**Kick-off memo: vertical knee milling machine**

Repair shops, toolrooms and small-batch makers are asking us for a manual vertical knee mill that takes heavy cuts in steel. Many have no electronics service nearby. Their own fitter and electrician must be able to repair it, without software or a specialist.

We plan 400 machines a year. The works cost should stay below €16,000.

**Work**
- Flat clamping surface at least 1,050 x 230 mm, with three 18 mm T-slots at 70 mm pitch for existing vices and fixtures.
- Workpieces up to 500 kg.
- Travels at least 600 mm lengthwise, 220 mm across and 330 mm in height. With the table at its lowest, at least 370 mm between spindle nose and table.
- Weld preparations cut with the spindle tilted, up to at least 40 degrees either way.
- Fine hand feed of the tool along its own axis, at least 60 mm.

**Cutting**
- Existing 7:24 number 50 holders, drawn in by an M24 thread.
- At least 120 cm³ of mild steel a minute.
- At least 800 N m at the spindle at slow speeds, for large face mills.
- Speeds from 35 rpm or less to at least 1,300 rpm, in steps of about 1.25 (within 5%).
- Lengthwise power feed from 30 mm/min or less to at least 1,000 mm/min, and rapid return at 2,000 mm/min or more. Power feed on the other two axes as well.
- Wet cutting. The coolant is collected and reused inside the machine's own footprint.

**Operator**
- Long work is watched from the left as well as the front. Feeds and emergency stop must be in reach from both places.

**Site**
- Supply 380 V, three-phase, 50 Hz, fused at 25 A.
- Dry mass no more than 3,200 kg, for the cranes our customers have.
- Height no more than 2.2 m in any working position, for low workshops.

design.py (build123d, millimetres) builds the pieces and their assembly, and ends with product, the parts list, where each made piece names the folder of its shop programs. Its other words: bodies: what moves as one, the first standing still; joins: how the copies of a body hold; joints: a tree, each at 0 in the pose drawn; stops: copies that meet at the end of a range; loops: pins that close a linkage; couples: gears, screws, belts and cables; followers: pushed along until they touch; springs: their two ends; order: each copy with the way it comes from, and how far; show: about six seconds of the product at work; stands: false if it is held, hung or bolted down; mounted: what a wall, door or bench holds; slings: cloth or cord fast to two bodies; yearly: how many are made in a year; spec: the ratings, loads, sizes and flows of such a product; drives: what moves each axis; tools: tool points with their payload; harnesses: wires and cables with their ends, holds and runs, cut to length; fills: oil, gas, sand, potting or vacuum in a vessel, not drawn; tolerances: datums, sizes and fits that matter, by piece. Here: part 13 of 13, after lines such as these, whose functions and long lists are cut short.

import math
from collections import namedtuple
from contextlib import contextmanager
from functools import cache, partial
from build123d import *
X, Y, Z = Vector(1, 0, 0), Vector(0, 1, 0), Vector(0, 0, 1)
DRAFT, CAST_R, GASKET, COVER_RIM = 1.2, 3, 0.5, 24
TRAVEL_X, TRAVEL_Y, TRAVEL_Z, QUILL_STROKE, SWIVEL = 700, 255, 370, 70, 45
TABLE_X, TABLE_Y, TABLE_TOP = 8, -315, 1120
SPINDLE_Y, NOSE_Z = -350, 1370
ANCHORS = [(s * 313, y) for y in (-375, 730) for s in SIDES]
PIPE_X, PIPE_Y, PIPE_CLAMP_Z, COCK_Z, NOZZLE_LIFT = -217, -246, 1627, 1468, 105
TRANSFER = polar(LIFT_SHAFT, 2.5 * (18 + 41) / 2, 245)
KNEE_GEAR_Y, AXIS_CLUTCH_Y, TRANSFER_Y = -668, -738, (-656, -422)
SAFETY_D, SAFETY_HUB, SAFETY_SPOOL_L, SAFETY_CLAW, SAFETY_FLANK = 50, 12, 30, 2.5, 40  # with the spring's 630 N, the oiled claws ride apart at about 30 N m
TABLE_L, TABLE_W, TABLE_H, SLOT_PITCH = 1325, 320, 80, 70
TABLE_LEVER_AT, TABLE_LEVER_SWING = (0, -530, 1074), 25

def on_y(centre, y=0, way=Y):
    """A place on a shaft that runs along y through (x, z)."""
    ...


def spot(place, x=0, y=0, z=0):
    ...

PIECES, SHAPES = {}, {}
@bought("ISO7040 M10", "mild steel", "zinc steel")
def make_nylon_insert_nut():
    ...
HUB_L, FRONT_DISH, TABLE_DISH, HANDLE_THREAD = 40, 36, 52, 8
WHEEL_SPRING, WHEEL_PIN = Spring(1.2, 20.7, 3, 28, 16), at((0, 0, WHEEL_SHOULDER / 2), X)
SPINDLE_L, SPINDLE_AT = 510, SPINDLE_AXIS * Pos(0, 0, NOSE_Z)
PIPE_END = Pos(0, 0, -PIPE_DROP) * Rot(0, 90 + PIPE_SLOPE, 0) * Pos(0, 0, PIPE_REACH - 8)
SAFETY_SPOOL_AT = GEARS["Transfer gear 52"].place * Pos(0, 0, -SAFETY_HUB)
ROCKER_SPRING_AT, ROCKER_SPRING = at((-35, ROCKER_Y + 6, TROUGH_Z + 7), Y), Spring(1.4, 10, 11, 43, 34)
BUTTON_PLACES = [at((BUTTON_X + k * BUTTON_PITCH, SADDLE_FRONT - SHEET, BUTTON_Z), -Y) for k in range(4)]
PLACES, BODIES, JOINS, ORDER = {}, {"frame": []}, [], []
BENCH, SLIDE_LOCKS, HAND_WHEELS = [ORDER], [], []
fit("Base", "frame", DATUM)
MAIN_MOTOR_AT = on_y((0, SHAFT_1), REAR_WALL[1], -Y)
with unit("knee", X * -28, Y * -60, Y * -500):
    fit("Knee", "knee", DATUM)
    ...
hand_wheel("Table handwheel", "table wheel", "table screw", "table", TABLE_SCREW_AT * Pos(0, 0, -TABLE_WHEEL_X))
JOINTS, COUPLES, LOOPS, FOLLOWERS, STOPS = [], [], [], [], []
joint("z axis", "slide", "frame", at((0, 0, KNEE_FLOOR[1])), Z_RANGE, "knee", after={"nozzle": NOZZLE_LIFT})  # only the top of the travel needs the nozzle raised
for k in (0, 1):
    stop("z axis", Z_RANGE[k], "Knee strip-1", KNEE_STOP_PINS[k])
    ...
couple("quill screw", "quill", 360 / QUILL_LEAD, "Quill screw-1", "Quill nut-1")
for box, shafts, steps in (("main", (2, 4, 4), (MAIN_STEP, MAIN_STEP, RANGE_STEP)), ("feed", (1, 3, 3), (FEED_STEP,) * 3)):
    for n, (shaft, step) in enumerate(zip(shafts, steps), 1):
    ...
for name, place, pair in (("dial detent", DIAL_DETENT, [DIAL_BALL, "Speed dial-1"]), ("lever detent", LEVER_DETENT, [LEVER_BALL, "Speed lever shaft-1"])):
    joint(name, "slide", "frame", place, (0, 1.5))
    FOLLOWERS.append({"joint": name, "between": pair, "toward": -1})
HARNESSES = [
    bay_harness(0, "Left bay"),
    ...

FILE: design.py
# ---------------------------------------------------------------- the product
def gearing(name):
    """How far a joint moves for one unit of the joint at the head of its train."""
    link = next((c for c in COUPLES if c["follows"] == name), None)
    return link["ratio"] * gearing(link["drive"]) if link else 1


# One motor feeds all three slides, each through its clutch, which is out with its lever in neutral. Each slide is listed as a drive of that motor
TABLE_FEED = gearing("screw sleeve") / gearing("clutch mitre")  # degrees of the motor for 1 mm of the table
CUT_L = 192
FEED_BY = ["Feed motor housing-1", "Feed motor shaft-1"]

product = {
    "name": "Vertical knee milling machine",
    "yearly": 400,

    "pieces": {name: PIECES[name] for name in PLACES},
    "bodies": BODIES,
    "joins": JOINS,
    "joints": JOINTS,
    "stops": STOPS,
    "loops": LOOPS,
    "couples": COUPLES,
    "followers": FOLLOWERS,
    "springs": [{"copy": "Rocker spring-1", "from": ["clutch rocker", list(ROCKER_SPRING_AT.position)], "to": ["saddle", list(spot(ROCKER_SPRING_AT, z=ROCKER_SPRING.fitted))]},
                {"copy": "Safety spring-1", "from": ["transfer shaft", list(on_y(TRANSFER, TRANSFER_Y[1]).position)], "to": ["safety spool", list(spot(SAFETY_SPOOL_AT, z=-SAFETY_SPOOL_L))]},
                *[{"copy": spring, "from": [shaft, list(spot(place, z=HUB_L))], "to": [name, list(spot(place, z=HUB_L - WHEEL_SPRING.fitted))]}
                  for name, shaft, _, place, spring in HAND_WHEELS]],
    "slings": [["Way bellows-1", "saddle", "knee"]],  # it is screwed to both and folds between them, and carries nothing
    "drives": [{"joint": "spindle", "by": ["Main motor housing-1", "Main motor shaft-1"], "rated": 165, "peak": 360, "speed": 2310, "brake": True},  # at 385 rpm, one of 18 speeds
               {"joint": "x axis", "by": FEED_BY, "rated": 9500, "peak": 15000, "speed": 38.3},
               {"joint": "y axis", "by": FEED_BY, "rated": 12000, "peak": 18000, "speed": 25.6, "with": "x axis"},
               {"joint": "z axis", "by": FEED_BY, "rated": 25000, "peak": 40000, "speed": 12.8, "with": "x axis"}],
    "tools": [{"on": "Table-1", "at": [TABLE_X, TABLE_Y + SLOT_PITCH / 2, TABLE_TOP], "payload_kg": 600},
              {"on": "Spindle-1", "at": [0, SPINDLE_Y, NOSE_Z], "payload_kg": 15}],
    "fills": [{"in": "Column-1", "of": "mineral oil", "litres": 13}, {"in": "Knee-1", "of": "mineral oil", "litres": 6},  # VG 46 to the sight glasses
              {"in": "Base-1", "of": "water", "litres": 30}],  # coolant emulsion
    "stands": False,
    "mounted": ["Base-1", *[f"Anchor stud-{k + 1}" for k in range(len(ANCHORS))]],
    # Supply: 3 x 380 V 50 Hz, 20 A, fused at 25 A by the user; Mains, to the isolator on the left door. Control: 24 V DC 10 A behind the control breaker, 6.3 A fuse terminals.
    # Main motor, 15.4 A: Power link, main breaker, two reversing spindle contactors, inching resistor and its bridging contactor; Motor. Spindle switch on the left door: Control link.
    # Its spring-set brake, 0.3 A: control breaker, brake contactor; Brake.
    # Coolant pump, 0.3 A: pump breaker, contactor, switch on the left door; Pump. Lamp, 1.7 A: control supply; Lamp.
    # Feed motor, 3.7 A: feed breaker, two reversing contactors behind the two interlock relays; Trunk and Knee supply.
    # Feed, rapid, cross and lift clutches, 1.6 A each: rapid relay, lever switches and rapid button; Knee supply and Feed clutches.
    # Emergency stops on saddle and left door: two channels of the safety relay, Stop link; both stops and start: stop and run relays; rapid and the table lever; Saddle controls. These buttons carry coil currents only.
    # Crank switch, cross limit switches and height switch: in series from RUN to the knee's levers; Crank interlock and Knee. A tripped slide is wound back by hand.
    # Inching switches: Inch to the timer, whose pulse passes the stops and the spindle switch; Feed inching to the forward relay.
    "harnesses": HARNESSES,
    "order": ORDER,
    # The castings are lined up first, and their dowel holes reamed through both; the programs ream each casting by itself
    "tolerances": {"together": [["Base", "Column"], ["Column", "Head housing"], ["Table", "Left table bracket"], ["Table", "Right table bracket"], ["Head housing", "Quill screw bracket"],
                                ["Head housing", "Bevel frame"], ["Knee", "Knee strip"], ["Knee", "Feed case"], ["Saddle", "Cross nut bracket"], ["Saddle", "Table nut block"]]},
    "show": [{"move": {"x axis": CUT_L / 2, "y axis": -40, "z axis": 110}, "seconds": 1.2},
             {"move": {"quill": -50, "spindle": -540}, "seconds": 0.7, "steady": True},
             {"move": {"table lever": -TABLE_LEVER_SWING, "spindle": -720}, "seconds": 0.25, "steady": True},
             {"move": {"x axis": -CUT_L / 2, "feed motor": -CUT_L * TABLE_FEED, "spindle": -2160}, "seconds": 2, "steady": True},
             {"move": {"table lever": 0, "spindle": -2340}, "seconds": 0.25, "steady": True},
             {"move": {"quill": 0, "y axis": -140, "spindle": -2880}, "seconds": 0.8, "steady": True},
             {"move": {"x axis": 0, "y axis": 0, "z axis": 0}, "seconds": 1}],
    "spec": {"grams": 2900000,
             "volts": 380, "watts": 9200,
             "work": [{"drive": "quill", "by": "hand", "out": "quill", "travel": QUILL_STROKE},
                      *[{"drive": f"{axis} axis", "by": "motor", "out": f"{axis} axis", "travel": travel} for axis, travel in zip("xyz", (TRAVEL_X, TRAVEL_Y, TRAVEL_Z))]],
             "flows": [{"of": "water", "bar": 0.4, "in": [PIPE_X - 23, PIPE_Y, COCK_Z + 2], "out": list(spot(Pos(PIPE_X, PIPE_Y, COCK_Z) * PIPE_END, z=28)), "bore": 4}],
             "mates": [["Spindle-1", "BT50 spindle", list(SPINDLE_AT.position), list(-Z)], ["Table-1", "T-slot 18"],  # the nose is ISO 297 number 50, of the same taper and keys
                       ["Column-1", "IEC 132 B5 bell", list(MAIN_MOTOR_AT.position), list(Y)], ["Knee-1", "IEC 90 B5 bell", list(spot(FEED_MOTOR_AT, z=GASKET)), list(-Y)],
                       ["Button plate-1", "22 hole", list(BUTTON_PLACES[1].position), list(-Y)]],
             "loads": [{"on": "Table-1", "newtons": 6000, "way": list(-Z)}, {"joint": "spindle", "newton_metres": 165}]},
}
